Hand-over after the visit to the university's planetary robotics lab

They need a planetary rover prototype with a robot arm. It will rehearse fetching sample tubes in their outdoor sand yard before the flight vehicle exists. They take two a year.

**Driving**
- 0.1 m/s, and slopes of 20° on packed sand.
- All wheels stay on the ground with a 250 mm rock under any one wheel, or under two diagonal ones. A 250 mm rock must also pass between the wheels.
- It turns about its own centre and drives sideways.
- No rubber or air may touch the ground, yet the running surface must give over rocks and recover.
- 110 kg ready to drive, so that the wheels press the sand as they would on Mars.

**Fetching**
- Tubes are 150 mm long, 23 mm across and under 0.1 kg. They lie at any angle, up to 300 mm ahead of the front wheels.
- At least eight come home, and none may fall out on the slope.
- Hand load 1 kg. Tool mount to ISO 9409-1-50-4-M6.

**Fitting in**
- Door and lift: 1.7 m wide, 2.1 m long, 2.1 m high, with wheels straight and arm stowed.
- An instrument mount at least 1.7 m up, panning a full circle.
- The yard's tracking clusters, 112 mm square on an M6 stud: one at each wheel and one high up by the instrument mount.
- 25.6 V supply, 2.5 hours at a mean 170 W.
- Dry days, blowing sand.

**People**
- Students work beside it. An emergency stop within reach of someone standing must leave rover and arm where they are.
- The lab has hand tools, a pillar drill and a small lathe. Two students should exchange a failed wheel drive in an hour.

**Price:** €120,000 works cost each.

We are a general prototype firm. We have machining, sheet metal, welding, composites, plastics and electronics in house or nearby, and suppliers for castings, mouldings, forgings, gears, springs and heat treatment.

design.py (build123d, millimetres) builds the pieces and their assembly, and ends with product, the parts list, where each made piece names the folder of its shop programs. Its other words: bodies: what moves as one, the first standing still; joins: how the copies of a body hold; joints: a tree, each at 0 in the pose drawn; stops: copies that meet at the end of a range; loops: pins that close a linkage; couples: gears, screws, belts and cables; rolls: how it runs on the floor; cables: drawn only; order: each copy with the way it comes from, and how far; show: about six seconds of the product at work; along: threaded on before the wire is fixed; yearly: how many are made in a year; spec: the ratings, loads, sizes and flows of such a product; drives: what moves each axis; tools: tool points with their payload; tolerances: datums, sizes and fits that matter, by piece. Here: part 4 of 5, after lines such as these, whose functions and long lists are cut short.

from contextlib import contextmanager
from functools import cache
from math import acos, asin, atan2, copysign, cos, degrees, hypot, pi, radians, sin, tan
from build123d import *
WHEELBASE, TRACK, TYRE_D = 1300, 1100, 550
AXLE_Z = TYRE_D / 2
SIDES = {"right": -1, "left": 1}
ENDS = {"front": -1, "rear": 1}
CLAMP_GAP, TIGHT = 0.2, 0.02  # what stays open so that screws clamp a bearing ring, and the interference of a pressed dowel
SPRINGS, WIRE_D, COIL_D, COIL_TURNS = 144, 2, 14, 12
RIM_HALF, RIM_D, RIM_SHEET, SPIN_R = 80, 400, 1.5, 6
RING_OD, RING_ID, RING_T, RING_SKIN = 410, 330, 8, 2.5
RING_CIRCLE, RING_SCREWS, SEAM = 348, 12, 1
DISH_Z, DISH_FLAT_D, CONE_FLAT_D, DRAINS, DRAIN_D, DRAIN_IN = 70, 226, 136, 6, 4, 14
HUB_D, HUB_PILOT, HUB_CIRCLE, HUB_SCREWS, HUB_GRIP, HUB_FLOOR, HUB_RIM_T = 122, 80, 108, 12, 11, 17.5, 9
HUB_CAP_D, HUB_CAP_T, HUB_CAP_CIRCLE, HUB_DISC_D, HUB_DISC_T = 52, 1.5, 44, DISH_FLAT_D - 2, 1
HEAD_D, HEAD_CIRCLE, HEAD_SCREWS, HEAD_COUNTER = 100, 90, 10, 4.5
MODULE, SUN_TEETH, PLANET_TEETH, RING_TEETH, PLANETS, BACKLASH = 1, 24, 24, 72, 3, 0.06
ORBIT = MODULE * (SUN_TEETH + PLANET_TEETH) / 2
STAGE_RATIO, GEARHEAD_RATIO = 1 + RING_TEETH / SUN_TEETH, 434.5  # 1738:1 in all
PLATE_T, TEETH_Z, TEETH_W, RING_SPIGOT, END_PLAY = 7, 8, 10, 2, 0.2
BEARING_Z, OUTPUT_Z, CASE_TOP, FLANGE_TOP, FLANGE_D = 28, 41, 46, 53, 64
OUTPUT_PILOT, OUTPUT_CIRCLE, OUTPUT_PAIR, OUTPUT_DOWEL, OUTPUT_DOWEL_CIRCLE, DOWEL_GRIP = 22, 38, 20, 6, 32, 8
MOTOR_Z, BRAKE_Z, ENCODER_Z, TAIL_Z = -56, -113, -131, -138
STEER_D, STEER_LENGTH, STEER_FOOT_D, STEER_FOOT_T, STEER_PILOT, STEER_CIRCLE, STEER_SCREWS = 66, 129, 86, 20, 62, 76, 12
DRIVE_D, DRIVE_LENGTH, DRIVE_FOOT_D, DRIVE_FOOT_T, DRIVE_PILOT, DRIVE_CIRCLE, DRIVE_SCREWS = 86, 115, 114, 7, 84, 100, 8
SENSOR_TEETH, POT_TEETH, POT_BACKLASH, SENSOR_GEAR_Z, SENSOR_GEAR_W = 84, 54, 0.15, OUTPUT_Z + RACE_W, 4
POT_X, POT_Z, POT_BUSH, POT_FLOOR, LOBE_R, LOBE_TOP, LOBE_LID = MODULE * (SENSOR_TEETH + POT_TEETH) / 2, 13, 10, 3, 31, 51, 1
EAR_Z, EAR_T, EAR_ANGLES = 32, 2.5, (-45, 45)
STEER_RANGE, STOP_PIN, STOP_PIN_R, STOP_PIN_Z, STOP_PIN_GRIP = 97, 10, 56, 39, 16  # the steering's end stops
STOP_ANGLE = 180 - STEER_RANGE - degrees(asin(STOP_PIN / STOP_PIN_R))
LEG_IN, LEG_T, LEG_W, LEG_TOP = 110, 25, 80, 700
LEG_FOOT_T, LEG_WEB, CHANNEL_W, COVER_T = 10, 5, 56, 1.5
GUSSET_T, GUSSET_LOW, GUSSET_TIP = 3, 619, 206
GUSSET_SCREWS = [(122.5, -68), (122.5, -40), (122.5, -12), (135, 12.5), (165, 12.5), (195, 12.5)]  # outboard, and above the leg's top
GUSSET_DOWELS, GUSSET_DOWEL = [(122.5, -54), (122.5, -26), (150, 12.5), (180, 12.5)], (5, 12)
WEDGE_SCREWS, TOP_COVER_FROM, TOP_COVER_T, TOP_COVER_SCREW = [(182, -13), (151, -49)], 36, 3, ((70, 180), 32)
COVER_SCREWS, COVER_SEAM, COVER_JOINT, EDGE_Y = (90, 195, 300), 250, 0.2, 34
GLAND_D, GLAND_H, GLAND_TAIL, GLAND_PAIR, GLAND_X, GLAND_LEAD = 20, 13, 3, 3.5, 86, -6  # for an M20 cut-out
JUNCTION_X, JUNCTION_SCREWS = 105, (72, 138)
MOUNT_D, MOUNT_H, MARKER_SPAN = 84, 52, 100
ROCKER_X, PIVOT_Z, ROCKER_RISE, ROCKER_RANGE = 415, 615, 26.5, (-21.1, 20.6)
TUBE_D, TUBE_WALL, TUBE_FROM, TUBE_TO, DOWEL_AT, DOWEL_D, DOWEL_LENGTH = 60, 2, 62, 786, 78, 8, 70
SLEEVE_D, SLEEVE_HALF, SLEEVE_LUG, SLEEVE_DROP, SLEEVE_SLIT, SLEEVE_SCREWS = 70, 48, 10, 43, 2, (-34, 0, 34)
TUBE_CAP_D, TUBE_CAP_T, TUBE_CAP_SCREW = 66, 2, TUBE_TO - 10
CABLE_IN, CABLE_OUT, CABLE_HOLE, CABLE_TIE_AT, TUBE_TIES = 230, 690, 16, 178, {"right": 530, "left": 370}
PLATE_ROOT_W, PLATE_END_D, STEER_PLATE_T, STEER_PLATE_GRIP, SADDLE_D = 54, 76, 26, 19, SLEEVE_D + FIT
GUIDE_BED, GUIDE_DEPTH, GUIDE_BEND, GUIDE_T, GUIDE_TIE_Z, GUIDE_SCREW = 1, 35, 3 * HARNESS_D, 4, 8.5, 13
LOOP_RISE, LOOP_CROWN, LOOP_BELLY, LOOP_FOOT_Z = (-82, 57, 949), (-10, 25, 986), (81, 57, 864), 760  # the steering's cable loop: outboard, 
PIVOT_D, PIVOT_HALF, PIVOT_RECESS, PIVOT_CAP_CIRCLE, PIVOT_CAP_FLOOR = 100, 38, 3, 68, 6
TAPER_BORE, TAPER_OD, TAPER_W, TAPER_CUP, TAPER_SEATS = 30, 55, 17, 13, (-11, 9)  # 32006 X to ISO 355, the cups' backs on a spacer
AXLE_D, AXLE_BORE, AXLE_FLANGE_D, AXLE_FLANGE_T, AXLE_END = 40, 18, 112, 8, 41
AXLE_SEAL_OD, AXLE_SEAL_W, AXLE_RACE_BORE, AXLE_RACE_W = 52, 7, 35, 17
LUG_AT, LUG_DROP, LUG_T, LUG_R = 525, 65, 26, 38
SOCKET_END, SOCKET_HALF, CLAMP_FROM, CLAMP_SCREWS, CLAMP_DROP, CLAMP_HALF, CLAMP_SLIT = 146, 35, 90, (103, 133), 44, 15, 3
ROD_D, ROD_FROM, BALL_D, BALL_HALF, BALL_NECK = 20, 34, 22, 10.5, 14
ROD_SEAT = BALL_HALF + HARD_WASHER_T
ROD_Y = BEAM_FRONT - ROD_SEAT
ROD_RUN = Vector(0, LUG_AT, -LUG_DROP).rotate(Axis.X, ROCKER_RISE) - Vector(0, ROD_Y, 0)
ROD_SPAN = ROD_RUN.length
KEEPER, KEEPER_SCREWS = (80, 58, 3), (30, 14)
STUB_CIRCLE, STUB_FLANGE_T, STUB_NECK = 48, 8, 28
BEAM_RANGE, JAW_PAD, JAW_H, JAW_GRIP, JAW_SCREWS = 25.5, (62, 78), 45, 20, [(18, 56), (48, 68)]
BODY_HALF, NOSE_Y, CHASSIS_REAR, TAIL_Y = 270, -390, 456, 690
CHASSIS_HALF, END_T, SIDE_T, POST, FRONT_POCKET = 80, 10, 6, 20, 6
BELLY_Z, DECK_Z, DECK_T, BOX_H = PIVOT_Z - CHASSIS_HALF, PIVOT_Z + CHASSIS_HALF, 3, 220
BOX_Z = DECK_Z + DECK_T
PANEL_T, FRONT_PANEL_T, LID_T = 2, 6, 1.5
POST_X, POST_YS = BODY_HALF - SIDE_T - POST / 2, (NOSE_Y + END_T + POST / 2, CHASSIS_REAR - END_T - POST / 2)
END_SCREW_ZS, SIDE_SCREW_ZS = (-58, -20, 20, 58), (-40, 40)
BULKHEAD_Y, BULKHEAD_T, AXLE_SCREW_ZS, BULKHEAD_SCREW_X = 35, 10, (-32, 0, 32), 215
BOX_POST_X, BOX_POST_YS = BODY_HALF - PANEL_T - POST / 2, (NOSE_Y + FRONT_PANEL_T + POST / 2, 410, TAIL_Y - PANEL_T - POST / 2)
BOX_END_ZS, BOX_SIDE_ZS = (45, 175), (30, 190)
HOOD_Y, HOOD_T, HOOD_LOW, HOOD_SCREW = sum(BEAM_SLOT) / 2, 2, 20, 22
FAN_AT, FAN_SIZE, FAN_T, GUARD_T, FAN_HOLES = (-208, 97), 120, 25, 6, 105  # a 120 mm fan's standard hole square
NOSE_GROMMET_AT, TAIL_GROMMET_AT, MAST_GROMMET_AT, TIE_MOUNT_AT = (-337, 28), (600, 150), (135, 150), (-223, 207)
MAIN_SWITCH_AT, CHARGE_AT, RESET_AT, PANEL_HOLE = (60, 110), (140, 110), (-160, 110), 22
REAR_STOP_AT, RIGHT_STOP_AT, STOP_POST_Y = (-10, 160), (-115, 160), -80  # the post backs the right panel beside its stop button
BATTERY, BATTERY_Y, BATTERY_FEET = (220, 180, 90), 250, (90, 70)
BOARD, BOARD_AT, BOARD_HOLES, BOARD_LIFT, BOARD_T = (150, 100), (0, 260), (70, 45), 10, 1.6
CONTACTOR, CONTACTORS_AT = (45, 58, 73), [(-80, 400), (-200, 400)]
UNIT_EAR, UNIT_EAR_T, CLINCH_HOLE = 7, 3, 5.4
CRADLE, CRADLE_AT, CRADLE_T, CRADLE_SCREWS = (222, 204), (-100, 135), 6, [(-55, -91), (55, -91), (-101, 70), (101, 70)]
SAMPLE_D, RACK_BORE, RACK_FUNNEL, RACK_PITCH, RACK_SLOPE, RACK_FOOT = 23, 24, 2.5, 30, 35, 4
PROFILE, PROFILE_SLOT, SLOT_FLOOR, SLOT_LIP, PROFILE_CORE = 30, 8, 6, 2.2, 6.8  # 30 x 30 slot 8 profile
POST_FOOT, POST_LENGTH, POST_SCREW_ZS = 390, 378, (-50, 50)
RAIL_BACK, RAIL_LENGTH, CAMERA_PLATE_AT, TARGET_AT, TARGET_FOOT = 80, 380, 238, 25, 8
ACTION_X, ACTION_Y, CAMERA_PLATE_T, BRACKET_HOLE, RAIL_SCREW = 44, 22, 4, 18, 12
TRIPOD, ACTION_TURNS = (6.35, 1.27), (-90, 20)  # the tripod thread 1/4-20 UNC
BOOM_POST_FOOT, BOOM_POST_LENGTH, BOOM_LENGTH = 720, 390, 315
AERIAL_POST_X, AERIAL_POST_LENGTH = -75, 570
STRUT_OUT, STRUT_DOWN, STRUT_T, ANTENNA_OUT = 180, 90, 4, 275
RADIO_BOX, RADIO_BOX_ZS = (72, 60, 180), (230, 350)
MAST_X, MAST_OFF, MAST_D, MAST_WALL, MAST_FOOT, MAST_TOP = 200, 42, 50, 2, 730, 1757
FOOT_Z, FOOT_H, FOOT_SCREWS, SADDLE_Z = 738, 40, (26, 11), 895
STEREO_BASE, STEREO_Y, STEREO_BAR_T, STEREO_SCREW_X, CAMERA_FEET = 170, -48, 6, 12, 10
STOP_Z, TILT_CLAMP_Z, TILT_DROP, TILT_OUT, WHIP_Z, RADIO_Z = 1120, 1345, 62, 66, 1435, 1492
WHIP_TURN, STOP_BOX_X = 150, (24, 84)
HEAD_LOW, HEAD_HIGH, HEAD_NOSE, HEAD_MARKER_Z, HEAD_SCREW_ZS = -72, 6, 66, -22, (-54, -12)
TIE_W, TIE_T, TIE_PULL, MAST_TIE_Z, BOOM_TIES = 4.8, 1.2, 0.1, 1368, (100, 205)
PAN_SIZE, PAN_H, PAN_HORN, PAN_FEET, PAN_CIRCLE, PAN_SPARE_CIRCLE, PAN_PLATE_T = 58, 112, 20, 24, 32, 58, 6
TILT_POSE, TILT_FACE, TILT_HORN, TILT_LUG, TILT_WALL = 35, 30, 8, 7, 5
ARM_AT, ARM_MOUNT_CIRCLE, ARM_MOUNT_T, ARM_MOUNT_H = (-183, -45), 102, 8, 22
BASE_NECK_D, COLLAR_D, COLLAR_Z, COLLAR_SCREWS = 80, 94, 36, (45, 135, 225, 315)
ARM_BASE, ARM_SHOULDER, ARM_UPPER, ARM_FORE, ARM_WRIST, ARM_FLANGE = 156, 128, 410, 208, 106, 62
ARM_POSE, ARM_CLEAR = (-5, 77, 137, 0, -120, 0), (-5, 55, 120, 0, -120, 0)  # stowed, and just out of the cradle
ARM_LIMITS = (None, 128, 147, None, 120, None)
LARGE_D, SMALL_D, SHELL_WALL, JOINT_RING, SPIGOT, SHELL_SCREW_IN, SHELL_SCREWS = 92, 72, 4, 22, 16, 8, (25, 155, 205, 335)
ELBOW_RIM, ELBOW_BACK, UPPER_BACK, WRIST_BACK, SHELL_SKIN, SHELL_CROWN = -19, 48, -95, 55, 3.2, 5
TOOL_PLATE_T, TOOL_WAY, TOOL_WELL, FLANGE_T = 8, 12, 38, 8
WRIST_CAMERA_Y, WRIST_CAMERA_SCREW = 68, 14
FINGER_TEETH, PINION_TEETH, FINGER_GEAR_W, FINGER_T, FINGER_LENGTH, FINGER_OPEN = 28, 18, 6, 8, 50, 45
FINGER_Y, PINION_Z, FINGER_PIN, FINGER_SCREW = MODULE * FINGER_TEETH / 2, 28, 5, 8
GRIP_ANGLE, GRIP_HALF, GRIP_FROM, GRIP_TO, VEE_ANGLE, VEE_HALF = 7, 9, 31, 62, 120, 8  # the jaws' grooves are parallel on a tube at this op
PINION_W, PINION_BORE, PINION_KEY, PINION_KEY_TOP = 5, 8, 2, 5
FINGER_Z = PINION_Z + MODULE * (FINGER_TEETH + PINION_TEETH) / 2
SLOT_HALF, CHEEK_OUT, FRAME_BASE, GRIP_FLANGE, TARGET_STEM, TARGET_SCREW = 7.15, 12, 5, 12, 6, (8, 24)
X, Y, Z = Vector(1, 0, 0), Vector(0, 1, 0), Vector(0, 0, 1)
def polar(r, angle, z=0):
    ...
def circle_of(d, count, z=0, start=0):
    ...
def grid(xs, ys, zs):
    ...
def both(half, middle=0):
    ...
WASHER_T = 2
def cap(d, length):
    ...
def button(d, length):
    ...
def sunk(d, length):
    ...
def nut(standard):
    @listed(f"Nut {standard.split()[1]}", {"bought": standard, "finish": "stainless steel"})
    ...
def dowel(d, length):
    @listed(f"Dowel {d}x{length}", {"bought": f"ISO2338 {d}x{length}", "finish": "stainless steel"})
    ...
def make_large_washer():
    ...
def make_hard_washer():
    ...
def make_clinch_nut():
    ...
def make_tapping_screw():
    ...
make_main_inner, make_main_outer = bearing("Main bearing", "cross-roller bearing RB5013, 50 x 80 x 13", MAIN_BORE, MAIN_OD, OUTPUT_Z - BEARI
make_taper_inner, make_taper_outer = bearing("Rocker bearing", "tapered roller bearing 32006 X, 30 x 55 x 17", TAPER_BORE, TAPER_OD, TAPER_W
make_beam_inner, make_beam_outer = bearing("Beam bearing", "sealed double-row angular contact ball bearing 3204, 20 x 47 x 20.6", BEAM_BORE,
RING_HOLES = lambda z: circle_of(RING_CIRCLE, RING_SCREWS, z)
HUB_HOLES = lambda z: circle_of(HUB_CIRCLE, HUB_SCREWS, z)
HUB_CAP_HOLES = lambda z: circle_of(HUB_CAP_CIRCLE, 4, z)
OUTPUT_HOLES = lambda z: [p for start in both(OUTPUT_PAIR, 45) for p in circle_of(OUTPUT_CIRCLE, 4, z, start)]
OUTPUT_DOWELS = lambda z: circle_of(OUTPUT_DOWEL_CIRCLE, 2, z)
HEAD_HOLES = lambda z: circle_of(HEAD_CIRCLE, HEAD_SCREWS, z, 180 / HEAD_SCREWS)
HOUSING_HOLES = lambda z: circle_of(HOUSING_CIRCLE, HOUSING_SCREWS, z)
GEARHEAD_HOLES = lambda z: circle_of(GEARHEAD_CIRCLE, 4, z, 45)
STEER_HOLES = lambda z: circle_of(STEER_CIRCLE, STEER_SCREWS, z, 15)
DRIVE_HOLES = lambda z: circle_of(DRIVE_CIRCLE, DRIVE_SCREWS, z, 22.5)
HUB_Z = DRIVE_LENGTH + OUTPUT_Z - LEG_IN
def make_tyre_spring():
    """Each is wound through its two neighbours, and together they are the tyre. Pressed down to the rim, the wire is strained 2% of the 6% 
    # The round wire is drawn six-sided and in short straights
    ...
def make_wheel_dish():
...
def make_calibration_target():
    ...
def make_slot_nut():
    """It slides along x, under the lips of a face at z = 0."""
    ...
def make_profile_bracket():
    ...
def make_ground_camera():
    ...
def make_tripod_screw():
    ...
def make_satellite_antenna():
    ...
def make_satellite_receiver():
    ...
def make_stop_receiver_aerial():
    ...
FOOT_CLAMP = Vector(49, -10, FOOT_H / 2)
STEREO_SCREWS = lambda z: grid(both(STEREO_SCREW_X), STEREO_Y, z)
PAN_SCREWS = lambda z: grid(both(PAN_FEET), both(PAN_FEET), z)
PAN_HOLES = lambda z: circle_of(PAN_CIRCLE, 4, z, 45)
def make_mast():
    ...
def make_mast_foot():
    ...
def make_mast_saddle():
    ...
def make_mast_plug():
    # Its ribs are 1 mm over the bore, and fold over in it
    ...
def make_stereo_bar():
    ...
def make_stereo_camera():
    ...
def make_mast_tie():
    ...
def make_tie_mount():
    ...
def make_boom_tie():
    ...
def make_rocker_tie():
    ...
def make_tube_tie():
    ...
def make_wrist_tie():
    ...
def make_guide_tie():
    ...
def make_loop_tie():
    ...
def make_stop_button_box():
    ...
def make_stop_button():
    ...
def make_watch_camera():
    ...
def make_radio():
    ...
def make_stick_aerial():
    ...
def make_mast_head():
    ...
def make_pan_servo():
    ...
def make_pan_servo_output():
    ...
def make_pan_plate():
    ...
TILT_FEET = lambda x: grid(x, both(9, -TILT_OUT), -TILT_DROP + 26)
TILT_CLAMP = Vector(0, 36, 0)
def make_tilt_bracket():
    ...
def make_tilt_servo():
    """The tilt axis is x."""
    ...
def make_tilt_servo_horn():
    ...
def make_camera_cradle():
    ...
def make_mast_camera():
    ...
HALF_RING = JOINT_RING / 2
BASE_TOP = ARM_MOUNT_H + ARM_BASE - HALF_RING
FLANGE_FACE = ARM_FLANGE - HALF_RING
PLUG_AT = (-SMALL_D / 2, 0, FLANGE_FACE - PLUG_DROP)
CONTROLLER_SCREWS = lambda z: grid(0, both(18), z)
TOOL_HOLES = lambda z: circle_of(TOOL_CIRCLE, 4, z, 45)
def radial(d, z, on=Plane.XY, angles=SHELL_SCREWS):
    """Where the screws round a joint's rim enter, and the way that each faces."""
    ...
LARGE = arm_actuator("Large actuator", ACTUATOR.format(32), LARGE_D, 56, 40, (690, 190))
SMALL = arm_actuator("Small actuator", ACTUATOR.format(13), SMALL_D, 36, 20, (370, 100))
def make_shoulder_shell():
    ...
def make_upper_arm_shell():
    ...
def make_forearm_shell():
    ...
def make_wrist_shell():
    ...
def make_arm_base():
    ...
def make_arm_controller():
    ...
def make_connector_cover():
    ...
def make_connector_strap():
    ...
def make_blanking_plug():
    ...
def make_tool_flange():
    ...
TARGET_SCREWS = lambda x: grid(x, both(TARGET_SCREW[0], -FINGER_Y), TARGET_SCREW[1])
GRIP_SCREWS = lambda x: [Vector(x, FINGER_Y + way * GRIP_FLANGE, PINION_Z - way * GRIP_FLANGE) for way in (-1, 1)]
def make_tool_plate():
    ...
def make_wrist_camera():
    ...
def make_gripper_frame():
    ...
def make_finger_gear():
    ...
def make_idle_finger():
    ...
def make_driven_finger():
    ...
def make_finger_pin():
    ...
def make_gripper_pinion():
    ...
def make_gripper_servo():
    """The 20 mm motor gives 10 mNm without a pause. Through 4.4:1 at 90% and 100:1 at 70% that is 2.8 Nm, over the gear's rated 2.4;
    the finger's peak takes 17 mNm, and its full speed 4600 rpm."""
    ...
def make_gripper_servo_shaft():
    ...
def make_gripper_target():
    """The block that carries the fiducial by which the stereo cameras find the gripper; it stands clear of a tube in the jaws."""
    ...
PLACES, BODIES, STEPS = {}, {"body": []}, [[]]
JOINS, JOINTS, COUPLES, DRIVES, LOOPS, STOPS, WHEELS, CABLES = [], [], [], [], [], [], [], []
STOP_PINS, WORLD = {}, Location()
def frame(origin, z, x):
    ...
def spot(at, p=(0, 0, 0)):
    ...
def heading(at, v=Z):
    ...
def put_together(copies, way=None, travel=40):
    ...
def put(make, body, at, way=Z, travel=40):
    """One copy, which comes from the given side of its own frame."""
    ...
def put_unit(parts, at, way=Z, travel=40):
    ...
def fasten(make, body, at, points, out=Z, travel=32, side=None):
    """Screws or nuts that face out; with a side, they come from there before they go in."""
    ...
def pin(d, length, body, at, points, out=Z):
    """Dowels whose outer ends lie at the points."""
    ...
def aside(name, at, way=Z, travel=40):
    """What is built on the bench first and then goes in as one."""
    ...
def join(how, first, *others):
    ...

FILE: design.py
def tie(make, round_what, places, body="body"):
    """Ties round a piece and the cables on it, or round cables alone."""
    names = put_together([(make, body, at) for at in places], Z)
    STEPS[-1][-1] = {"put": names, "in_place": "tied"}
    if round_what:
        join("clamp", round_what, *names)


def hinge(name, on, moves, at, axis=Z, **more):
    JOINTS.append({"name": name, "type": "hinge", "on": on, "moves": moves, "at": spot(at), "axis": heading(at, axis), **more})


FRONT, REAR = frame((0, NOSE_Y, PIVOT_Z), -Y, X), frame((0, CHASSIS_REAR, PIVOT_Z), Y, -X)
NOSE, TAIL = frame((0, NOSE_Y + FRONT_PANEL_T, BOX_Z), -Y, X), frame((0, TAIL_Y, BOX_Z), -Y, X)
DECK, MAST = Pos(0, 0, BOX_Z), Pos(MAST_X, NOSE_Y - MAST_OFF, 0)
PANELS = {-1: frame((-BODY_HALF, 0, BOX_Z), X, Y), 1: frame((BODY_HALF - PANEL_T, 0, BOX_Z), X, Y)}
PIVOTS = {s: frame((s * ROCKER_X, 0, PIVOT_Z), X * s, Y * s) for s in (-1, 1)}
CORNERS = {(s, e): frame((s * TRACK / 2, e * WHEELBASE / 2, 0), Z, X * s) for s in (-1, 1) for e in (-1, 1)}
CAMERA_POST = Pos(0, NOSE_Y - PROFILE / 2, POST_FOOT)
GROUND_CAMERAS = [CAMERA_POST * Pos(x, RAIL_BACK - CAMERA_PLATE_AT - ACTION_Y, 0) * Rot(0, 0, turn) for x, turn in zip(both(ACTION_X), ACTION_TURNS)]
BOOM_POST = Pos(-BOX_POST_X, TAIL_Y + PROFILE / 2, BOOM_POST_FOOT)

def build_chassis():
    for s in (-1, 1):
        put(make_side_plate, "body", frame((s * (BODY_HALF - SIDE_T / 2) - SIDE_T / 2, 0, PIVOT_Z), X, Y), Z * s)
        if s < 0:
            put_together([(make_corner_post, "body", Pos(p)) for p in grid(-POST_X, POST_YS, PIVOT_Z)], X)
            put_together([(make_bulkhead, "body", frame((0, y, PIVOT_Z), -Y, X)) for y in both(BULKHEAD_Y)], X)
            for make, at, y in zip((make_front_plate, make_rear_plate), (FRONT, REAR), POST_YS):
                put(make, "body", at)
                put(make_corner_post, "body", Pos(POST_X, y, PIVOT_Z), X)
                fasten(cap(6, 25), "body", at, END_HOLES(0))
        fasten(cap(6, 16), "body", WORLD, grid(s * BODY_HALF, POST_YS, [PIVOT_Z + z for z in SIDE_SCREW_ZS]), X * s)
        axle = put(make_rocker_axle, "body", PIVOTS[s])
        fasten(cap(6, 25), "body", PIVOTS[s], AXLE_HOLES(AXLE_FROM + AXLE_FLANGE_T))
        join("press", axle, put(make_axle_seal_race, "body", PIVOTS[s] * Pos(0, 0, TAPER_SEATS[0] - TAPER_W - AXLE_RACE_W), travel=90))
        join("glue", axle, put(make_rocker_angle_sensor, "body", PIVOTS[s] * Pos(0, 0, AXLE_END - 0.5)))
    put(make_floor, "body", Pos(0, 0, BELLY_Z - PANEL_T), -Z)
    fasten(button(4, 8), "body", WORLD, FLOOR_SCREWS(BELLY_Z - PANEL_T), -Z)
    put(make_differential_stub, "body", REAR)
    fasten(cap(6, 16), "body", REAR, STUB_HOLES(STUB_FLANGE_T))
    jaws = put_together([(make_stop_jaw, "body", REAR * Rot(0, 0, turn)) for turn in (0, 180)], Y)
    fasten(cap(8, 30), "body", REAR, JAW_HOLES(JAW_GRIP) + JAW_HOLES(JAW_GRIP, -1), travel=60)
    return jaws


def build_battery():
    tray = Pos(0, 0, BELLY_Z - DECK_T)
    with aside("battery", tray, -Z, 110):
        put(make_battery_tray, "body", tray)
        put(make_battery, "body", tray * Pos(0, BATTERY_Y, DECK_T))
        fasten(cap(6, 16), "body", tray, BATTERY_SCREWS(BATTERY_Y, 0), -Z)
    fasten(button(4, 8), "body", tray, TRAY_SCREWS(0), -Z)


def build_mast():
    foot = MAST * Pos(0, 0, FOOT_Z)
    clamp = put(make_mast_foot, "body", foot, -Y)
    fasten(cap(6, 16), "body", NOSE, FOOT_HOLES(MAST_X, FOOT_Z + FOOT_H / 2 - BOX_Z, 0), -Z)
    put(make_mast_saddle, "body", MAST * Pos(0, 0, SADDLE_Z), -Y)
    mast = put(make_mast, "body", MAST * Pos(0, 0, MAST_FOOT), travel=200)
    join("clamp", clamp, mast)
    fasten(cap(6, 25), "body", foot, [FOOT_CLAMP], -Y)
    fasten(cap(6, 80), "body", MAST, [(0, -MAST_D / 2, SADDLE_Z)], -Y, 85)
    fasten(nut("ISO10511 M6"), "body", MAST, [(0, MAST_OFF + FRONT_PANEL_T, SADDLE_Z)], Y, 15)
    join("press", mast, put(make_mast_plug, "body", MAST * Pos(0, 0, MAST_FOOT), -Z, 20))
    bar = foot * Pos(0, 0, FOOT_H)
    put(make_stereo_bar, "body", bar)
    fasten(cap(5, 16), "body", bar, STEREO_SCREWS(STEREO_BAR_T))
    put_together([(make_stereo_camera, "body", bar * Pos(x, STEREO_Y, STEREO_BAR_T)) for x in both(STEREO_BASE / 2)], Z)
    fasten(button(4, 12), "body", bar, grid(both(STEREO_BASE / 2), both(CAMERA_FEET, STEREO_Y), 0), -Z)
    stop_box, _ = put_unit([(make_stop_button_box, "body"), (make_stop_button, "body")], MAST * Pos(0, 0, STOP_Z), travel=680)
    join("clamp", stop_box, mast)
    join("glue", stop_box, put(make_watch_camera, "body", MAST * Pos(STOP_BOX_X[1], 0, STOP_Z), X))

    bracket = MAST * Pos(0, 0, TILT_CLAMP_Z)
    axis = bracket * Pos(0, -TILT_OUT, -TILT_DROP)
    tilted = axis * Rot(TILT_POSE, 0, 0)
    with aside("tilt unit", bracket, travel=520):
        join("clamp", put(make_tilt_bracket, "body", bracket), mast)
        servo = put_together([(make_tilt_servo, "body", axis), (make_tilt_servo_horn, "mast camera", tilted)], -X)
        fasten(button(4, 12), "body", bracket, TILT_FEET(TILT_FACE + 40), X)
        put(make_camera_cradle, "mast camera", tilted, -X)
        fasten(button(3, 10), "mast camera", tilted, grid(TILT_FACE - 2 - TILT_WALL, both(TILT_HORN), 0), -X)
        put(make_mast_camera, "mast camera", tilted, -X, 60)
        fasten(button(4, 12), "mast camera", tilted, grid(0, both(CAMERA_FEET), -26), -Z)
    fasten(cap(4, 20), "body", bracket, [TILT_CLAMP + X * TILT_LUG], X)
    fasten(nut("ISO10511 M4"), "body", bracket, [TILT_CLAMP - X * TILT_LUG], -X)
    hinge("mast tilt", "body", "mast camera", axis, X, range=[-60 - TILT_POSE, 60 - TILT_POSE])
    DRIVES.append({"joint": "mast tilt", "by": servo, "rated": 0.5, "peak": 1.5, "speed": 60})
    join("clamp", put(make_stick_aerial, "body", MAST * Pos(0, 0, WHIP_Z) * Rot(0, 0, WHIP_TURN), travel=380), mast)
    join("clamp", put(make_radio, "body", MAST * Pos(0, 0, RADIO_Z) * Rot(0, 0, 10), travel=290), mast)
    tie(make_mast_tie, mast, [MAST * Pos(0, 0, MAST_TIE_Z)])

    head = MAST * Pos(0, 0, MAST_TOP)
    top = head * Pos(0, 0, HEAD_HIGH)
    with aside("mast head", head, travel=60):
        put(make_mast_head, "body", head)
        servo = put_unit([(make_pan_servo, "body"), (make_pan_servo_output, "pan plate")], top)
        fasten(cap(4, 12), "body", top, PAN_SCREWS(-6), -Z, 90)
        plate = top * Pos(0, 0, PAN_H + PAN_HORN)
        put(make_pan_plate, "pan plate", plate)
        fasten(cap(4, 12), "pan plate", plate, PAN_HOLES(PAN_PLATE_T))
        put(nut("ISO10511 M6"), "body", head * frame((0, 6 - HEAD_NOSE, HEAD_MARKER_Z), Y, X), -Y)
        put(make_tracking_marker, "body", head * frame((0, -HEAD_NOSE, HEAD_MARKER_Z), -Y, X))
    fasten(cap(6, 80), "body", head, grid(35, 0, HEAD_SCREW_ZS), X, 85)
    fasten(nut("ISO10511 M6"), "body", head, grid(-35, 0, HEAD_SCREW_ZS), -X)
    hinge("mast pan", "body", "pan plate", plate, range=[-180, 180])
    DRIVES.append({"joint": "mast pan", "by": servo, "rated": 5, "peak": 10, "speed": 60})


def bolt_profile(at, p, out):
    """A screw across a slotted profile, on a washer that bridges the slot."""
    fasten(make_large_washer, "body", at, [p], out)
    fasten(cap(8, 45), "body", at, [p + out * WASHER_T], out, 50)


def build_boom():
    aerial = Pos(AERIAL_POST_X, TAIL_Y + PROFILE / 2, BOOM_POST_FOOT)
    put(make_boom_post, "body", BOOM_POST, Y)
    put(make_aerial_post, "body", aerial, Y)
    for at in (BOOM_POST, aerial):
        fasten(cap(4, 30), "body", at, grid(0, SLOT_FLOOR, BOOM_POST_SCREWS), Y, 45)
    put(make_stop_receiver_aerial, "body", aerial * Pos(0, 0, AERIAL_POST_LENGTH))
    corner = BOOM_POST * Pos(0, 0, BOOM_POST_LENGTH + PROFILE / 2)
    put(make_slot_nut, "body", corner * frame((0, PROFILE / 2, -STRUT_DOWN), Y, Z), X, 100)
    boom = put(make_boom, "body", corner * frame((PROFILE / 2, 0, 0), -X, -Y), Y)
    bolt_profile(corner, Z * PROFILE / 2, Z)
    put(make_satellite_antenna, "body", corner * Pos(-ANTENNA_OUT, 0, PROFILE / 2))
    bolt_profile(corner, Vector(-ANTENNA_OUT, 0, -PROFILE / 2), -Z)
    put(make_slot_nut, "body", corner * frame((-STRUT_OUT, PROFILE / 2, 0), Y, -X), X, 140)
    put(make_boom_strut, "body", corner * frame((-STRUT_OUT / 2, PROFILE / 2, -STRUT_DOWN / 2), Y, (STRUT_OUT, 0, -STRUT_DOWN)))
    fasten(button(4, 12), "body", corner * Pos(0, PROFILE / 2 + STRUT_T, 0), [(-STRUT_OUT, 0, 0), (0, 0, -STRUT_DOWN)], Y)
    put(make_satellite_receiver, "body", BOOM_POST * Pos(-PROFILE / 2, 0, 0), -X)
    fasten(cap(4, 30), "body", BOOM_POST, grid(SLOT_FLOOR, 0, RADIO_BOX_ZS), X, 45)
    tie(make_boom_tie, boom, [corner * frame(-X * out, X, Y) for out in BOOM_TIES])


def build_box():
    with aside("deck", DECK):
        join("press", put(make_deck, "body", Pos(0, 0, DECK_Z)), *fasten(make_clinch_nut, "body", DECK, UNIT_SCREWS(-DECK_T), -Z))
        posts = [frame((p.X, p.Y, BOX_H * (p.X * p.Y < 0)), Z * copysign(1, p.X * p.Y), X * copysign(1, p.X)) for p in BOX_POSTS(0)]
        put_together([(make_box_post, "body", DECK * at) for at in posts], Z)
        fasten(sunk(4, 12), "body", DECK, BOX_POSTS(-DECK_T), -Z)
    fasten(sunk(4, 12), "body", DECK, DECK_SCREWS(0))
    front = put(make_front_panel, "body", NOSE)
    join("snap", put(make_front_grommet, "body", NOSE * Pos(*MAST_GROMMET_AT), travel=10), front)
    join("glue", put(make_tie_mount, "body", NOSE * Pos(*TIE_MOUNT_AT, FRONT_PANEL_T)), front)
    fasten(button(4, 12), "body", NOSE, grid(both(BOX_POST_X), BOX_END_ZS, FRONT_PANEL_T))
    build_mast()
    units = (make_computer, make_inertial_unit, make_safety_relay, make_logic_converter, *[make_stop_contactor] * len(CONTACTORS_AT), *[make_corner_drive] * len(DRIVE_UNITS))
    put_together([(make, "body", DECK * Pos(*at)) for make, (size, at) in zip(units, DECK_UNITS)], Z)
    put_together([(make_beam_hood, "body", DECK * Pos(0, HOOD_Y) * Rot(0, 0, turn)) for turn in (0, 180)], Z)
    fasten(button(4, 8), "body", DECK, UNIT_SCREWS(UNIT_EAR_T))
    fasten(make_board_standoff, "body", DECK, BOARD_SCREWS(BOARD_AT, 0))
    put(make_power_board, "body", DECK * Pos(*BOARD_AT, BOARD_LIFT))
    fasten(button(3, 8), "body", DECK, BOARD_SCREWS(BOARD_AT, BOARD_LIFT + BOARD_T))
    rear = put(make_rear_panel, "body", TAIL, -Z)
    fasten(button(4, 12), "body", TAIL, grid(BOX_POST_X, BOX_END_ZS, 0), -Z)
    for make, at in ((make_main_switch, MAIN_SWITCH_AT), (make_charge_socket, CHARGE_AT), (make_reset_button, RESET_AT)):
        join("snap", put(make, "body", TAIL * frame((*at, 0), -Z, -X)), rear)
    for s, make in ((-1, make_right_panel), (1, make_left_panel)):
        panel = put(make, "body", PANELS[s], Z * s)
        fasten(button(4, 12), "body", DECK, grid(s * BODY_HALF, BOX_POST_YS, BOX_SIDE_ZS), X * s)
        glands = [(make_body_gland, "body", PANELS[s] * frame((*at, PANEL_T * (s > 0)), Z * s, Y)) for at in SIDE_GLANDS]
        grommets = [(make_grommet, "body", PANELS[s] * frame((*at, PANEL_T), -Z, X)) for at in SIDE_GROMMETS if s < 0]
        for ring in put_together(glands + grommets, X * s, 10):
            join("snap", ring, panel)
    fasten(button(4, 12), "body", DECK, grid(-BODY_HALF, STOP_POST_Y, BOX_SIDE_ZS), -X)
    for panel, at in ((TAIL, REAR_STOP_AT), (PANELS[-1], RIGHT_STOP_AT)):
        put(make_panel_stop_button, "body", panel * frame((*at, 0), -Z, -X))
        put(make_panel_stop_nut, "body", panel * Pos(*at, PANEL_T))
    fan = PANELS[-1] * Pos(*FAN_AT)
    put(make_fan, "body", fan * Pos(0, 0, PANEL_T), Y, 200)
    put(make_fan_filter, "body", fan, -Z)
    put(make_fan_guard, "body", fan, -Z)
    inner_guard = fan * Pos(0, 0, PANEL_T + FAN_T + GUARD_T)
    put(make_fan_guard, "body", inner_guard)
    fasten(cap(4, 45), "body", fan, FAN_SCREWS((0, 0), -GUARD_T), -Z, 50)
    fasten(nut("ISO10511 M4"), "body", inner_guard, FAN_SCREWS((0, 0), 0))
    build_boom()
    lid = DECK * Pos(0, 0, BOX_H)
    with aside("lid", lid, travel=60):
        put(make_lid, "body", lid)
        put(make_tube_rack, "body", lid * Pos(0, 0, LID_T), travel=50)
        fasten(button(4, 12), "body", lid, RACK_HOLES(LID_T + RACK_FOOT))
        fasten(nut("ISO10511 M4"), "body", lid, RACK_HOLES(0), -Z)
    fasten(button(4, 8), "body", lid, BOX_POSTS(LID_T))


def build_camera_post():
    post = CAMERA_POST
    plate, target, bracket = post * Pos(0, RAIL_BACK - CAMERA_PLATE_AT, 0), post * Pos(0, RAIL_BACK - TARGET_AT, 0), post * Pos(0, -PROFILE / 2, 0)
    with aside("camera post", post, -Y):
        put(make_camera_post, "body", post)
        put(make_camera_rail, "body", post * frame((0, RAIL_BACK, -PROFILE / 2), -Y, X), -Y)
        bolt_profile(post, -Z * PROFILE, -Z)
        put(make_slot_nut, "body", bracket * frame(Z * BRACKET_HOLE, -Y, Z), X, POST_LENGTH)
        for make, at, ys in ((make_profile_bracket, bracket, -BRACKET_HOLE), (make_camera_plate, plate, both(RAIL_SCREW)), (make_calibration_target, target, both(RAIL_SCREW))):
            way, travel, foot = (Y, 60, TARGET_FOOT) if at is target else (-Y, 300, CAMERA_PLATE_T)
            put_together([(make_slot_nut, "body", at * frame(p, Z, way)) for p in grid(0, ys, 0)], way, travel)
            put(make, "body", at)
            fasten(button(4, foot + 8), "body", at, grid(0, ys, foot))
        fasten(button(4, 12), "body", bracket, [(0, -CAMERA_PLATE_T, BRACKET_HOLE)], -Y)
        put_together([(make_ground_camera, "body", at) for at in GROUND_CAMERAS], -Z)
        fasten(make_tripod_screw, "body", plate, grid(both(ACTION_X), -ACTION_Y, CAMERA_PLATE_T))
    fasten(cap(6, 30), "body", FRONT, grid(0, POST_SCREW_ZS, PROFILE / 2 + SLOT_FLOOR), travel=45)


def build_rocker(side):
    s, body = SIDES[side], f"{side} rocker"
    pivot = PIVOTS[s]
    with aside(body, pivot, travel=80):
        housing = put(make_pivot_housing, body, pivot)
        join("press", housing, put(make_axle_seal, body, pivot * Pos(0, 0, -PIVOT_HALF), -Z))
        cone_and_cup = [(make_taper_inner, "body"), (make_taper_outer, body)]
        put_unit(cone_and_cup, pivot * frame(Z * TAPER_SEATS[0], -Z, X), -Z, 70)
        put(make_bearing_spacer, body, pivot * Pos(0, 0, TAPER_SEATS[0]), travel=60)
        put_unit(cone_and_cup, pivot * Pos(0, 0, TAPER_SEATS[1]))
        for end, e in ENDS.items():
            way = s * e
            along, plate = pivot * frame((0, 0, 0), along_rocker(way, 1), Z), CORNERS[s, e] * Pos(0, 0, STEER_PLATE_Z)
            clamp = along * frame(Z * CABLE_OUT, Z * way, X)
            with aside(f"{end} {side} beam", along, travel=90):
                tube = put(make_rocker_tube, body, along)
                if end == "rear":
                    lug = pivot * frame(along_rocker(way, LUG_AT), Z.cross(along_rocker(way, 0, -1)), Z)
                    join("weld", tube, *put_together([(make_rod_lug, body, lug)], heading(along), 320))
                with aside(f"{end} {side} bracket", along, travel=150):  # TIG welded in a jig
                    end_sleeve = put(make_tube_sleeve, body, clamp)
                    arm = put(make_steering_plate if way > 0 else make_mirrored_steering_plate, body, plate, X)
                    join("weld", end_sleeve, arm)
                    STOP_PINS[s, e] = put(dowel(STOP_PIN, 35), body, plate * frame((-STOP_PIN_R, 0, STOP_PIN_GRIP), -Z, X))
                    join("press", arm, STOP_PINS[s, e])
                join("clamp", end_sleeve, tube)
                join("press", end_sleeve, *pin(DOWEL_D, 16, body, clamp, [-X * SLEEVE_D / 2], -X))
                fasten(cap(6, 20), body, clamp, SLEEVE_HOLES(-SLEEVE_LUG), -X)
                join("glue", tube, *fasten(make_cable_bush, body, along, [(-TUBE_D / 2, 0, CABLE_IN)], -X, 12))
                join("glue", tube, *fasten(make_cable_bush, body, along, [(TUBE_D / 2, 0, CABLE_OUT)], -X, 20, Z * 120))
                guide = plate * guide_seat(way).location
                tongue = put(make_cable_guide, body, guide)
                fasten(button(3, 10), body, guide, [(GUIDE_SCREW, 0, GUIDE_T)])
                tie(make_guide_tie, tongue, [guide * Pos(0, 0, GUIDE_TIE_Z)], body)
                tie(make_rocker_tie, tube, [along * frame(Z * CABLE_TIE_AT, Z, -X)], body)
                if end == "front":
                    tie(make_tube_tie, tube, [along * frame(Z * TUBE_TIES[side], Z, Y * way)], body)
                with aside(f"{end} {side} tube cap", along, travel=55):
                    put(make_tube_cap, body, along)
                    put(make_harness_coupler, body, along * Pos(0, 0, TUBE_TO), -Z, 55)
                    fasten(button(3, 8), body, along, COUPLER_HOLES(TUBE_TO + TUBE_CAP_T))
                for out in (Y, -Y):
                    fasten(button(3, 8), body, along, [out * TUBE_CAP_D / 2 + Z * TUBE_CAP_SCREW], out)
            join("clamp", housing, tube)
            join("press", housing, put(make_tube_dowel, body, pivot * Pos(along_rocker(way, DOWEL_AT, 0, -DOWEL_LENGTH / 2)), travel=75))
            fasten(cap(8, 30), body, pivot, [along_rocker(way, at, -CLAMP_DROP, CLAMP_HALF) for at in CLAMP_SCREWS])
    put(make_axle_locknut, "body", pivot * Pos(0, 0, TAPER_SEATS[1] + TAPER_W))
    lid = pivot * Pos(0, 0, CAP_Z)
    with aside(f"{side} pivot cap", lid):
        join("glue", put(make_pivot_cap, body, lid), put(make_sensor_magnet, body, lid * Pos(0, 0, PIVOT_CAP_FLOOR - 2), -Z))
    fasten(cap(4, 12), body, lid, CAP_HOLES(4))
    hinge(body, "body", body, pivot, Z * s, range=list(ROCKER_RANGE), holds_by="load")  # the ground moves it, and the differential's jaws end its swing


def build_differential(jaws):
    back = REAR * Pos(0, 0, STUB_LENGTH)
    with aside("differential", back):
        beam = put(make_differential_beam, "differential", back * Pos(0, 0, -CLAMP_GAP))
        put_unit([(make_beam_inner, "body"), (make_beam_outer, "differential")], back * Pos(0, 0, BEAM_SEAT))
        put(make_bearing_keeper, "differential", back)
        fasten(cap(4, 12), "differential", back, KEEPER_HOLES(KEEPER[2]))
    put(make_large_washer, "body", back)
    fasten(cap(8, 16), "body", back, [Z * WASHER_T])
    hinge("differential", "body", "differential", back, range=list(both(BEAM_RANGE)), holds_by="load")
    STOPS.extend({"joint": "differential", "at": at, "between": [beam, jaw]} for at, jaw in zip(both(BEAM_RANGE), jaws))
    for side, s in SIDES.items():
        body, foot = f"{side} tie rod", Vector(s * ROCKER_X, ROD_Y, PIVOT_Z)
        rod = frame(foot, ROD_RUN, X)
        low, high = frame(foot, -Y, Z), rod * frame(Z * ROD_SPAN, X * s, -Z)
        ends = [(rod * frame((0, 0, 0), -Y, Z), low, "differential"), (high, high, f"{side} rocker")]  # the eye, its ball, and what that is bolted to
        for _, ball, on in ends:  # under a washer, the bolt's 18 kN press on the aluminium with 65 MPa
            fasten(make_hard_washer, on, ball, [-Z * ROD_SEAT])
        with aside(body, rod, X * s, 60):
            put(make_tie_rod, body, rod)
            for eye, ball, on in ends:
                fasten(nut("ISO4035 M10"), body, eye, [X * ROD_FROM], -X)
                put_together([(make_rod_end_eye, body, eye), (make_rod_end_ball, on, ball)], heading(eye, -X))
        for _, ball, on in ends:
            fasten(cap(10, 45), on, ball, [Z * BALL_HALF], travel=50)
        JOINTS.append({"name": body, "type": "ball", "on": "differential", "moves": body, "at": spot(low), "axis": heading(rod), "range": [-32, 32]})
        LOOPS.append({"between": [body, f"{side} rocker"], "type": "ball", "at": spot(high), "axis": list(X)})


def build_actuator(name, joint, at, case, output, sense, dowel_length, stop_angles=()):
    """The gear head on top of a housing. case and output are the bodies of its two sides; sense is how the output turns with the joint."""
    sun, rotor = f"{name} sun", f"{name} rotor"
    with aside(f"{name} gearmotor", at, travel=160):
        put(make_motor_plate, case, at)
        gearhead, shaft, stator, armature, *_ = put_unit([(make_gearhead, case), (make_gearhead_shaft, sun), (make_motor_stator, case), (make_motor_rotor, rotor),
                                                          (make_motor_brake, case), (make_motor_encoder, case)], at, -Z)
        fasten(sunk(4, 12), case, at, GEARHEAD_HOLES(PLATE_T))
    fasten(sunk(5, 16), case, at, HOUSING_HOLES(PLATE_T))
    put(make_planet_thrust_plate, case, at * Pos(0, 0, PLATE_T))
    teeth = at * Pos(0, 0, TEETH_Z)
    sun_gear, ring_gear = put(make_sun_gear, sun, teeth), put(make_ring_gear, case, at)
    join("glue", sun_gear, shaft)  # the key drives it, and retaining compound keeps it on
    orbits, planets = [teeth * Rot(0, 0, 360 * k / PLANETS) * Pos(ORBIT, 0, 0) * Rot(0, 0, 180 / PLANET_TEETH) for k in range(PLANETS)], []
    for k, orbit in enumerate(orbits, 1):
        with aside(f"{name} planet {k}", orbit):
            planets.append(put(make_planet_gear, f"{name} planet {k}", orbit))
            join("press", planets[-1], put(make_planet_bush, f"{name} planet {k}", orbit))
    with aside(f"{name} output", at):
        shell, stops = put(make_bearing_case, case, at), []
        join("press", shell, put(make_output_seal, case, at * Pos(0, 0, SEAL_Z), -Z))
        for angle in stop_angles:
            stops += pin(STOP_PIN, 20, case, at, [polar(HEAD_D / 2 - DOWEL_GRIP + 20, angle, STOP_PIN_Z)], polar(1, angle))
        join("press", shell, *stops)
        put_unit([(make_main_inner, output), (make_main_outer, case)], at * Pos(0, 0, BEARING_Z), -Z)
        put(make_bearing_clamp_ring, case, at, -Z)
        carrier = put(make_planet_carrier, output, at, -Z)
        join("press", carrier, *put_together([(make_planet_pin, output, orbit * Pos(0, 0, END_PLAY)) for orbit in orbits], heading(at, -Z)))
        join("press", carrier, *pin(OUTPUT_DOWEL, dowel_length, output, at, OUTPUT_DOWELS(OUTPUT_Z - CLAMP_GAP - DOWEL_GRIP + dowel_length)))
    fasten(cap(4, 40), case, at, HEAD_HOLES(CASE_TOP - HEAD_COUNTER), travel=50)
    hinge(sun, case, sun, teeth)
    hinge(rotor, case, rotor, at * Pos(0, 0, MOTOR_Z))
    for k, (planet, orbit) in enumerate(zip(planets, orbits), 1):
        hinge(f"{name} planet {k}", output, f"{name} planet {k}", orbit)
        COUPLES.append({"follows": f"{name} planet {k}", "drive": joint, "ratio": -sense * RING_TEETH / PLANET_TEETH, "between": [planet, ring_gear], "planet": True})
    COUPLES.append({"follows": sun, "drive": joint, "ratio": sense * STAGE_RATIO, "between": [sun_gear, planets[0]], "planet": True})
    COUPLES.append({"follows": rotor, "drive": sun, "ratio": GEARHEAD_RATIO, "between": [armature, shaft], "unit": True})
    DRIVES.append({"joint": joint, "by": [stator, armature], "rated": 50, "peak": 88, "speed": 24.7, "brake": True})
    return stops


def with_race(name, make, body, at, z):
    """A hub or flange goes on with its seal race."""
    with aside(name, at):
        piece = put(make, body, at)
        join("press", piece, put(make_seal_race, body, at * Pos(0, 0, z), -Z))
    return piece

def build_wheel(wheel, at):
    put(make_wheel_cone, wheel, at * Pos(0, 0, DISH_Z - RIM_SHEET) * Rot(180, 0, 0))
    spacers = put_together([(make_rim_spacer, wheel, at * Pos(p)) for p in RING_HOLES(0)], heading(at))
    for half in (0, 1):
        drum = put(make_rim_drum, wheel, at * Rot(0, 0, 180 * half - 180 / RING_SCREWS), Y, 200)
        join("glue", drum, *spacers[6 * half:6 * half + 6])
    put(make_wheel_dish, wheel, at * Pos(0, 0, DISH_Z + RIM_SHEET))
    springs = put_together([(make_tyre_spring, wheel, at * Rot(0, 0, 360 * (k + 0.5) / SPRINGS) * Rot(180 * k, 0, 0)) for k in range(SPRINGS)], Z)
    STEPS[-1][-1:] = [{"put": springs[k::2], "in_place": "threaded"} for k in (0, 1)]  # every second one is hooked in, and the rest are wound through them
    for flip in (0, 180):
        ring = at * Rot(flip, 0, 0) * Pos(0, 0, RIM_HALF)
        put_together([(make_bead_clamp, wheel, ring * Rot(0, 0, 360 * k / RING_SCREWS)) for k in range(RING_SCREWS)], heading(ring))
        fasten(button(5, 16), wheel, ring, RING_HOLES(RING_T))
    return springs


def steering_loop(way):
    """Four stations of the two cables, which lie side by side: the loop's rise, crown, belly and foot.
    They are tied together at the crown and the foot; all that lies between is free to follow the steering."""
    stations = ((LOOP_RISE, (0.4, way * 0.3, 1)), (LOOP_CROWN, (1, way * 0.1, 0)), (LOOP_BELLY, (-0.1, -way * 0.1, -1)), ((GLAND_X, 0, LOOP_FOOT_Z), -Z))
    return [frame((x, way * y, z), run, Vector(run).cross(Vector(run).cross(Y * way))) for (x, y, z), run in stations]


def build_corner(end, side):
    name, corner, rocker = f"{end} {side}", CORNERS[SIDES[side], ENDS[end]], f"{side} rocker"
    leg, wheel, steering, sensor = f"{name} leg", f"{name} wheel", f"{name} steering", f"{name} sensor"
    top, foot = corner * Pos(0, 0, LEG_TOP), corner * frame((LEG_IN, 0, AXLE_Z), X, Z)
    hub, cheek = corner * frame((LEG_IN, 0, AXLE_Z), -X, Z), top * frame((0, 0, 0), -Y, X)
    head, middle = top * Pos(0, 0, LEG_T + STEER_LENGTH), hub * Pos(0, 0, LEG_IN)
    hinge(steering, rocker, leg, head * Pos(0, 0, OUTPUT_Z), range=list(both(STEER_RANGE)))
    hinge(wheel, leg, wheel, middle)
    with aside(f"{name} corner", corner, -Z, 5):
        down = put(make_leg, leg, foot)
        face = lambda points, way, half=0: [(out, up, way * (LEG_W / 2 + GUSSET_T)) for out, up in points if up * half >= 0]
        gusset = lambda way: put(make_gusset, leg, cheek * Pos(0, 0, way * (LEG_W + GUSSET_T) / 2 - GUSSET_T / 2), Z * way)
        for way in (-1, 1):
            join("press", down, *pin(*GUSSET_DOWEL, leg, cheek, face(GUSSET_DOWELS, way, -1), Z * way))
        gusset(-1)
        fasten(cap(6, 12), leg, cheek, face(GUSSET_SCREWS, -1, -1), -Z)
        with aside(f"{name} leg top", cheek):  # its dowels find the first gusset
            across = put(make_leg_top, leg, top)
            for way in (-1, 1):
                join("press", across, *pin(*GUSSET_DOWEL, leg, cheek, face(GUSSET_DOWELS, way, 1), Z * way))
        fasten(cap(6, 12), leg, cheek, face(GUSSET_SCREWS, -1, 1), -Z)
        hood = put(make_corner_cover, leg, cheek, Z, 90)
        gusset(1)
        fasten(cap(6, 12), leg, cheek, face(GUSSET_SCREWS, 1))
        for way in (-1, 1):
            fasten(make_tapping_screw, leg, cheek, face(WEDGE_SCREWS, way), Z * way)
        fasten(button(3, 8), leg, top, TOP_COVER_HOLES(LEG_T + TOP_COVER_T))
        join("snap", put(make_leg_gland, leg, top * Pos(GLAND_X, 0, LEG_T + TOP_COVER_T), travel=10), hood)
        put(make_junction_box, leg, foot, -Z)
        fasten(button(4, 12), leg, foot, grid(JUNCTION_SCREWS, 0, LEG_WEB))

        put(make_steering_housing, leg, top * Pos(0, 0, LEG_T))
        fasten(cap(4, 30), leg, top, STEER_HOLES(LEG_T + STEER_FOOT_T))
        stops = build_actuator(steering, steering, head, leg, rocker, -1, 2 * DOWEL_GRIP + FLANGE_TOP - OUTPUT_Z, both(STOP_ANGLE))
        STOPS.extend({"joint": steering, "at": at, "between": [stop, STOP_PINS[SIDES[side], ENDS[end]]]} for at, stop in zip(both(STEER_RANGE), stops))
        flange, pot = with_race(f"{name} flange", make_steering_flange, rocker, head, OUTPUT_Z), head * Pos(POT_X, 0, POT_Z)
        with aside(sensor, head, travel=50):
            put(make_sensor_housing, leg, head)
            spindle = put_unit([(make_potentiometer, leg), (make_potentiometer_shaft, sensor)], pot, -Z)[1]
            fasten(nut("ISO4035 M10x0.75"), leg, pot, [Z * POT_FLOOR], travel=40)
            pinion = put(make_potentiometer_gear, sensor, head * Pos(POT_X, 0, SENSOR_GEAR_Z) * Rot(0, 0, 180 / POT_TEETH))
            join("press", pinion, spindle)
        for angle in EAR_ANGLES:
            fasten(button(3, 8), leg, head, [polar(HEAD_D / 2 + EAR_T, angle, EAR_Z)], polar(1, angle))
        put(make_sensor_lid, leg, head * Pos(0, 0, LOBE_TOP))
        fasten(make_tapping_screw, leg, head, LID_SCREWS(LOBE_TOP + LOBE_LID))
        hinge(sensor, leg, sensor, pot)
        COUPLES.append({"follows": sensor, "drive": steering, "ratio": SENSOR_TEETH / POT_TEETH, "between": [pinion, flange], "planet": True})

        put(make_drive_housing, leg, hub)
        fasten(cap(5, 16), leg, hub, DRIVE_HOLES(DRIVE_FOOT_T))
        build_actuator(f"{name} drive", wheel, hub * Pos(0, 0, DRIVE_LENGTH), leg, wheel, 1, 2 * DOWEL_GRIP)
        with_race(f"{name} hub", make_wheel_hub, wheel, middle * Pos(0, 0, HUB_Z), 0)
        fasten(cap(6, 20), wheel, middle, OUTPUT_HOLES(HUB_Z + HUB_GRIP))
        put(make_hub_cap, wheel, middle * Pos(0, 0, HUB_Z + HUB_FLOOR))
        fasten(button(3, 8), wheel, middle, HUB_CAP_HOLES(HUB_Z + HUB_FLOOR + HUB_CAP_T))
        with aside(wheel, middle, travel=170):
            WHEELS.append([wheel, *build_wheel(wheel, middle)])
        put(make_hub_disc, wheel, middle * Pos(0, 0, DISH_Z + RIM_SHEET))
        fasten(cap(5, 12), wheel, middle, HUB_HOLES(DISH_Z + RIM_SHEET + HUB_DISC_T))

        cover = foot * Pos(0, 0, LEG_T + COVER_T)
        for make in (make_upper_leg_cover, make_leg_cover):
            put(make, leg, foot * Pos(0, 0, LEG_T))
        fasten(button(3, 8), leg, cover, grid(COVER_SCREWS, both(EDGE_Y), 0))
        put(make_marker_mount, leg, cover)
        fasten(cap(4, 12), leg, cover, grid(0, both(EDGE_Y), 4), travel=65)
        put(nut("ISO10511 M6"), leg, cover * frame(Z * (MOUNT_H - 5), -Z, X), Y, 55)
        put(make_tracking_marker, leg, cover * Pos(0, 0, MOUNT_H))
    fasten(cap(6, 40), rocker, head, OUTPUT_HOLES(FLANGE_TOP + STEER_PLATE_GRIP), travel=50)
    for on, at in zip((rocker, leg), steering_loop(SIDES[side] * ENDS[end])[1::2]):
        tie(make_loop_tie, None, [corner * at], on)


# The arm's frames, in the stowed pose
ARM = FRONT * frame((*ARM_AT, 0), Z, Y)
SHOULDER = ARM * Pos(0, 0, ARM_MOUNT_H + ARM_BASE) * Rot(0, 0, ARM_POSE[0]) * Pos(0, 0, ARM_SHOULDER)
UPPER_ARM = SHOULDER * Rot(0, ARM_POSE[1], 0)
FOREARM = UPPER_ARM * Pos(0, 0, ARM_UPPER) * Rot(0, ARM_POSE[2], 0)
WRIST = FOREARM * Pos(0, 0, ARM_FORE) * Rot(0, 0, ARM_POSE[3]) * Pos(0, 0, ARM_WRIST)
HAND = WRIST * Rot(0, ARM_POSE[4], 0)
TOOL = HAND * Pos(0, 0, ARM_WRIST) * Rot(0, 0, ARM_POSE[5]) * Pos(0, 0, ARM_FLANGE)
GRIPPER = TOOL * Pos(0, 0, TOOL_PLATE_T)
ARM_LINKS = ("body", "shoulder", "upper arm", "forearm", "wrist", "hand", "gripper")


def build_arm():
    with aside("arm base", ARM):
        put(make_arm_base, "body", ARM)
        put(make_arm_controller, "body", ARM * Pos(0, 0, ARM_MOUNT_H), travel=160)
        fasten(sunk(4, 35), "body", ARM, CONTROLLER_SCREWS(-4), -Z, 40)
    fasten(cap(6, 16), "body", ARM, ARM_HOLES(ARM_MOUNT_T))
    put(make_connector_cover, "body", ARM, -X, 60)
    put(make_connector_strap, "body", ARM, X, 60)
    for p, out in radial(COLLAR_D, COLLAR_Z, angles=COLLAR_SCREWS):
        fasten(sunk(3, 10), "body", ARM, [p], out, 14)
    with aside("arm", ARM, travel=250):
        build_arm_links()
        build_gripper()
        put_together([(make_arm_cradle, "body", NOSE * Pos(*CRADLE_AT, FRONT_PANEL_T))], heading(SHOULDER, -X), 80)  # it is held under the wrist, and goes on with the arm
    for p, out in radial(LARGE_D, BASE_TOP - SHELL_SCREW_IN):
        fasten(sunk(4, 12), "body", ARM, [p], out, 14)
    fasten(button(5, 12), "body", NOSE, CRADLE_HOLES(CRADLE_AT, FRONT_PANEL_T + CRADLE_T))


def build_arm_links():
    across = lambda y, way: frame((0, y, 0), Y * way, X)
    back = Rot(0, 180, 0)
    joints = [  # the actuator, its frame on the link before and on the link after, that link's shell and its place
        (LARGE, ARM * Pos(0, 0, BASE_TOP), SHOULDER * Pos(0, 0, -ARM_SHOULDER - HALF_RING), make_shoulder_shell, SHOULDER * back),
        (LARGE, SHOULDER * across(ELBOW_RIM, -1), UPPER_ARM * across(ELBOW_RIM, -1), make_upper_arm_shell, UPPER_ARM),
        (LARGE, UPPER_ARM * Pos(0, 0, ARM_UPPER) * across(ELBOW_RIM - JOINT_RING, 1), FOREARM * across(ELBOW_RIM - JOINT_RING, 1), make_forearm_shell, FOREARM),
        (SMALL, FOREARM * Pos(0, 0, ARM_FORE - HALF_RING), WRIST * Pos(0, 0, -ARM_WRIST - HALF_RING), make_wrist_shell, WRIST * back),
        (SMALL, WRIST * across(HALF_RING, -1), HAND * across(HALF_RING, -1), make_wrist_shell, HAND * Rot(0, 0, 180)),
        (SMALL, HAND * Pos(0, 0, ARM_WRIST - HALF_RING), TOOL * Pos(0, 0, -ARM_FLANGE - HALF_RING), make_tool_flange, TOOL * Pos(0, 0, -FLANGE_FACE)),
    ]
    for k, (size, before, after, make, at) in enumerate(joints):
        on, moves, d = ARM_LINKS[k], ARM_LINKS[k + 1], LARGE_D if size is LARGE else SMALL_D
        actuator = put_together([(size[0], on, before), (size[1], moves, after)], heading(before), 45)
        for p, out in radial(d, -SHELL_SCREW_IN) if k else ():
            fasten(sunk(4, 12), on, before, [p], out, 14)
        placed = put_together([(make, moves, at)], heading(after), 80)
        for p, out in radial(d, JOINT_RING + SHELL_SCREW_IN):
            fasten(sunk(4, 12), moves, after, [p], out, 18, Z * 60 if moves == "hand" else None)
        if moves == "gripper":
            join("snap", *fasten(make_blanking_plug, moves, at, [PLUG_AT], -X, 8), *placed)
            tie(make_wrist_tie, actuator[0], [before * Pos(0, 0, HALF_RING) * Rot(0, 0, 90)], on)
        limits = {"range": list(both(ARM_LIMITS[k], -ARM_POSE[k]))} if ARM_LIMITS[k] else {}
        hinge(f"arm {k + 1}", on, moves, before * Pos(0, 0, HALF_RING), -Z if k in (1, 4) else Z, **limits)
        rated, peak, speed = (32, 74, 80) if size is LARGE else (13, 34, 70)
        DRIVES.append({"joint": f"arm {k + 1}", "by": actuator, "rated": rated, "peak": peak, "speed": speed})


def build_gripper():
    put(make_tool_plate, "gripper", TOOL)
    low = -(FINGER_GEAR_W + FINGER_T) / 2
    across = lambda x, y, z: GRIPPER * frame((x, y, z), X, Y)
    with aside("gripper", GRIPPER):
        cheeks, gears = put(make_gripper_frame, "gripper", GRIPPER), []
        join("glue", cheeks, put(make_small_cable_bush, "gripper", GRIPPER * Pos(0, 0, -0.5), -Z))
        for body, make, way in (("driven finger", make_driven_finger, 1), ("idle finger", make_idle_finger, -1)):
            at = across(low, way * FINGER_Y, FINGER_Z)
            wheel = at * Rot(0, 0, (way > 0) * 180 / FINGER_TEETH)
            with aside(body, at, Y if way > 0 else -X):
                gears.append(put(make_finger_gear, body, wheel))
                put(make, body, at * Pos(0, 0, FINGER_GEAR_W) * Rot(0, 0, way * GRIP_ANGLE))
                fasten(sunk(3, 12), body, wheel, circle_of(2 * FINGER_SCREW, 2, -2 * low, 90))
            join("press", cheeks, put(make_finger_pin, "gripper", across(-CHEEK_OUT, way * FINGER_Y, FINGER_Z)))
    fasten(cap(6, 20), "gripper", GRIPPER, TOOL_HOLES(FRAME_BASE))
    motor = across(CHEEK_OUT, FINGER_Y, PINION_Z)
    with aside("gripper drive", motor):
        servo = put_together([(make_gripper_servo, "gripper", motor), (make_gripper_servo_shaft, "gripper pinion", motor * Rot(0, 0, 90))])
        pinion = put(make_gripper_pinion, "gripper pinion", across(low + (FINGER_GEAR_W - PINION_W) / 2, FINGER_Y, PINION_Z) * Rot(0, 0, 90), -Z)
        join("glue", pinion, servo[1])  # the key drives it, and retaining compound keeps it on
    fasten(button(3, 8), "gripper", GRIPPER, GRIP_SCREWS(CHEEK_OUT + 3.5), X)
    put(make_gripper_target, "gripper", GRIPPER, -X)
    fasten(button(3, 10), "gripper", GRIPPER, TARGET_SCREWS(-CHEEK_OUT - TARGET_STEM), -X)
    camera = TOOL * Pos(0, WRIST_CAMERA_Y, 0)
    put(make_wrist_camera, "gripper", camera, Y)
    fasten(cap(4, 40), "gripper", camera, grid(both(WRIST_CAMERA_SCREW), 30, TOOL_PLATE_T / 2), Y, 55)
    hinge("grip", "gripper", "driven finger", across(0, FINGER_Y, FINGER_Z), -Z, range=[0, FINGER_OPEN])
    hinge("idle finger", "gripper", "idle finger", across(0, -FINGER_Y, FINGER_Z), -Z)
    hinge("gripper pinion", "gripper", "gripper pinion", motor, -Z)
    COUPLES.append({"follows": "idle finger", "drive": "grip", "ratio": -1, "between": gears[::-1]})
    COUPLES.append({"follows": "gripper pinion", "drive": "grip", "ratio": -FINGER_TEETH / PINION_TEETH, "between": [pinion, gears[0]]})
    DRIVES.append({"joint": "grip", "by": servo, "rated": 3.6, "peak": 7, "speed": 40})


stop_jaws = build_chassis()
build_box()
build_arm()
build_camera_post()
for rocker_side in SIDES:
    build_rocker(rocker_side)
build_differential(stop_jaws)
for rocker_side in SIDES:
    for rocker_end in ENDS:
        build_corner(rocker_end, rocker_side)
build_battery()
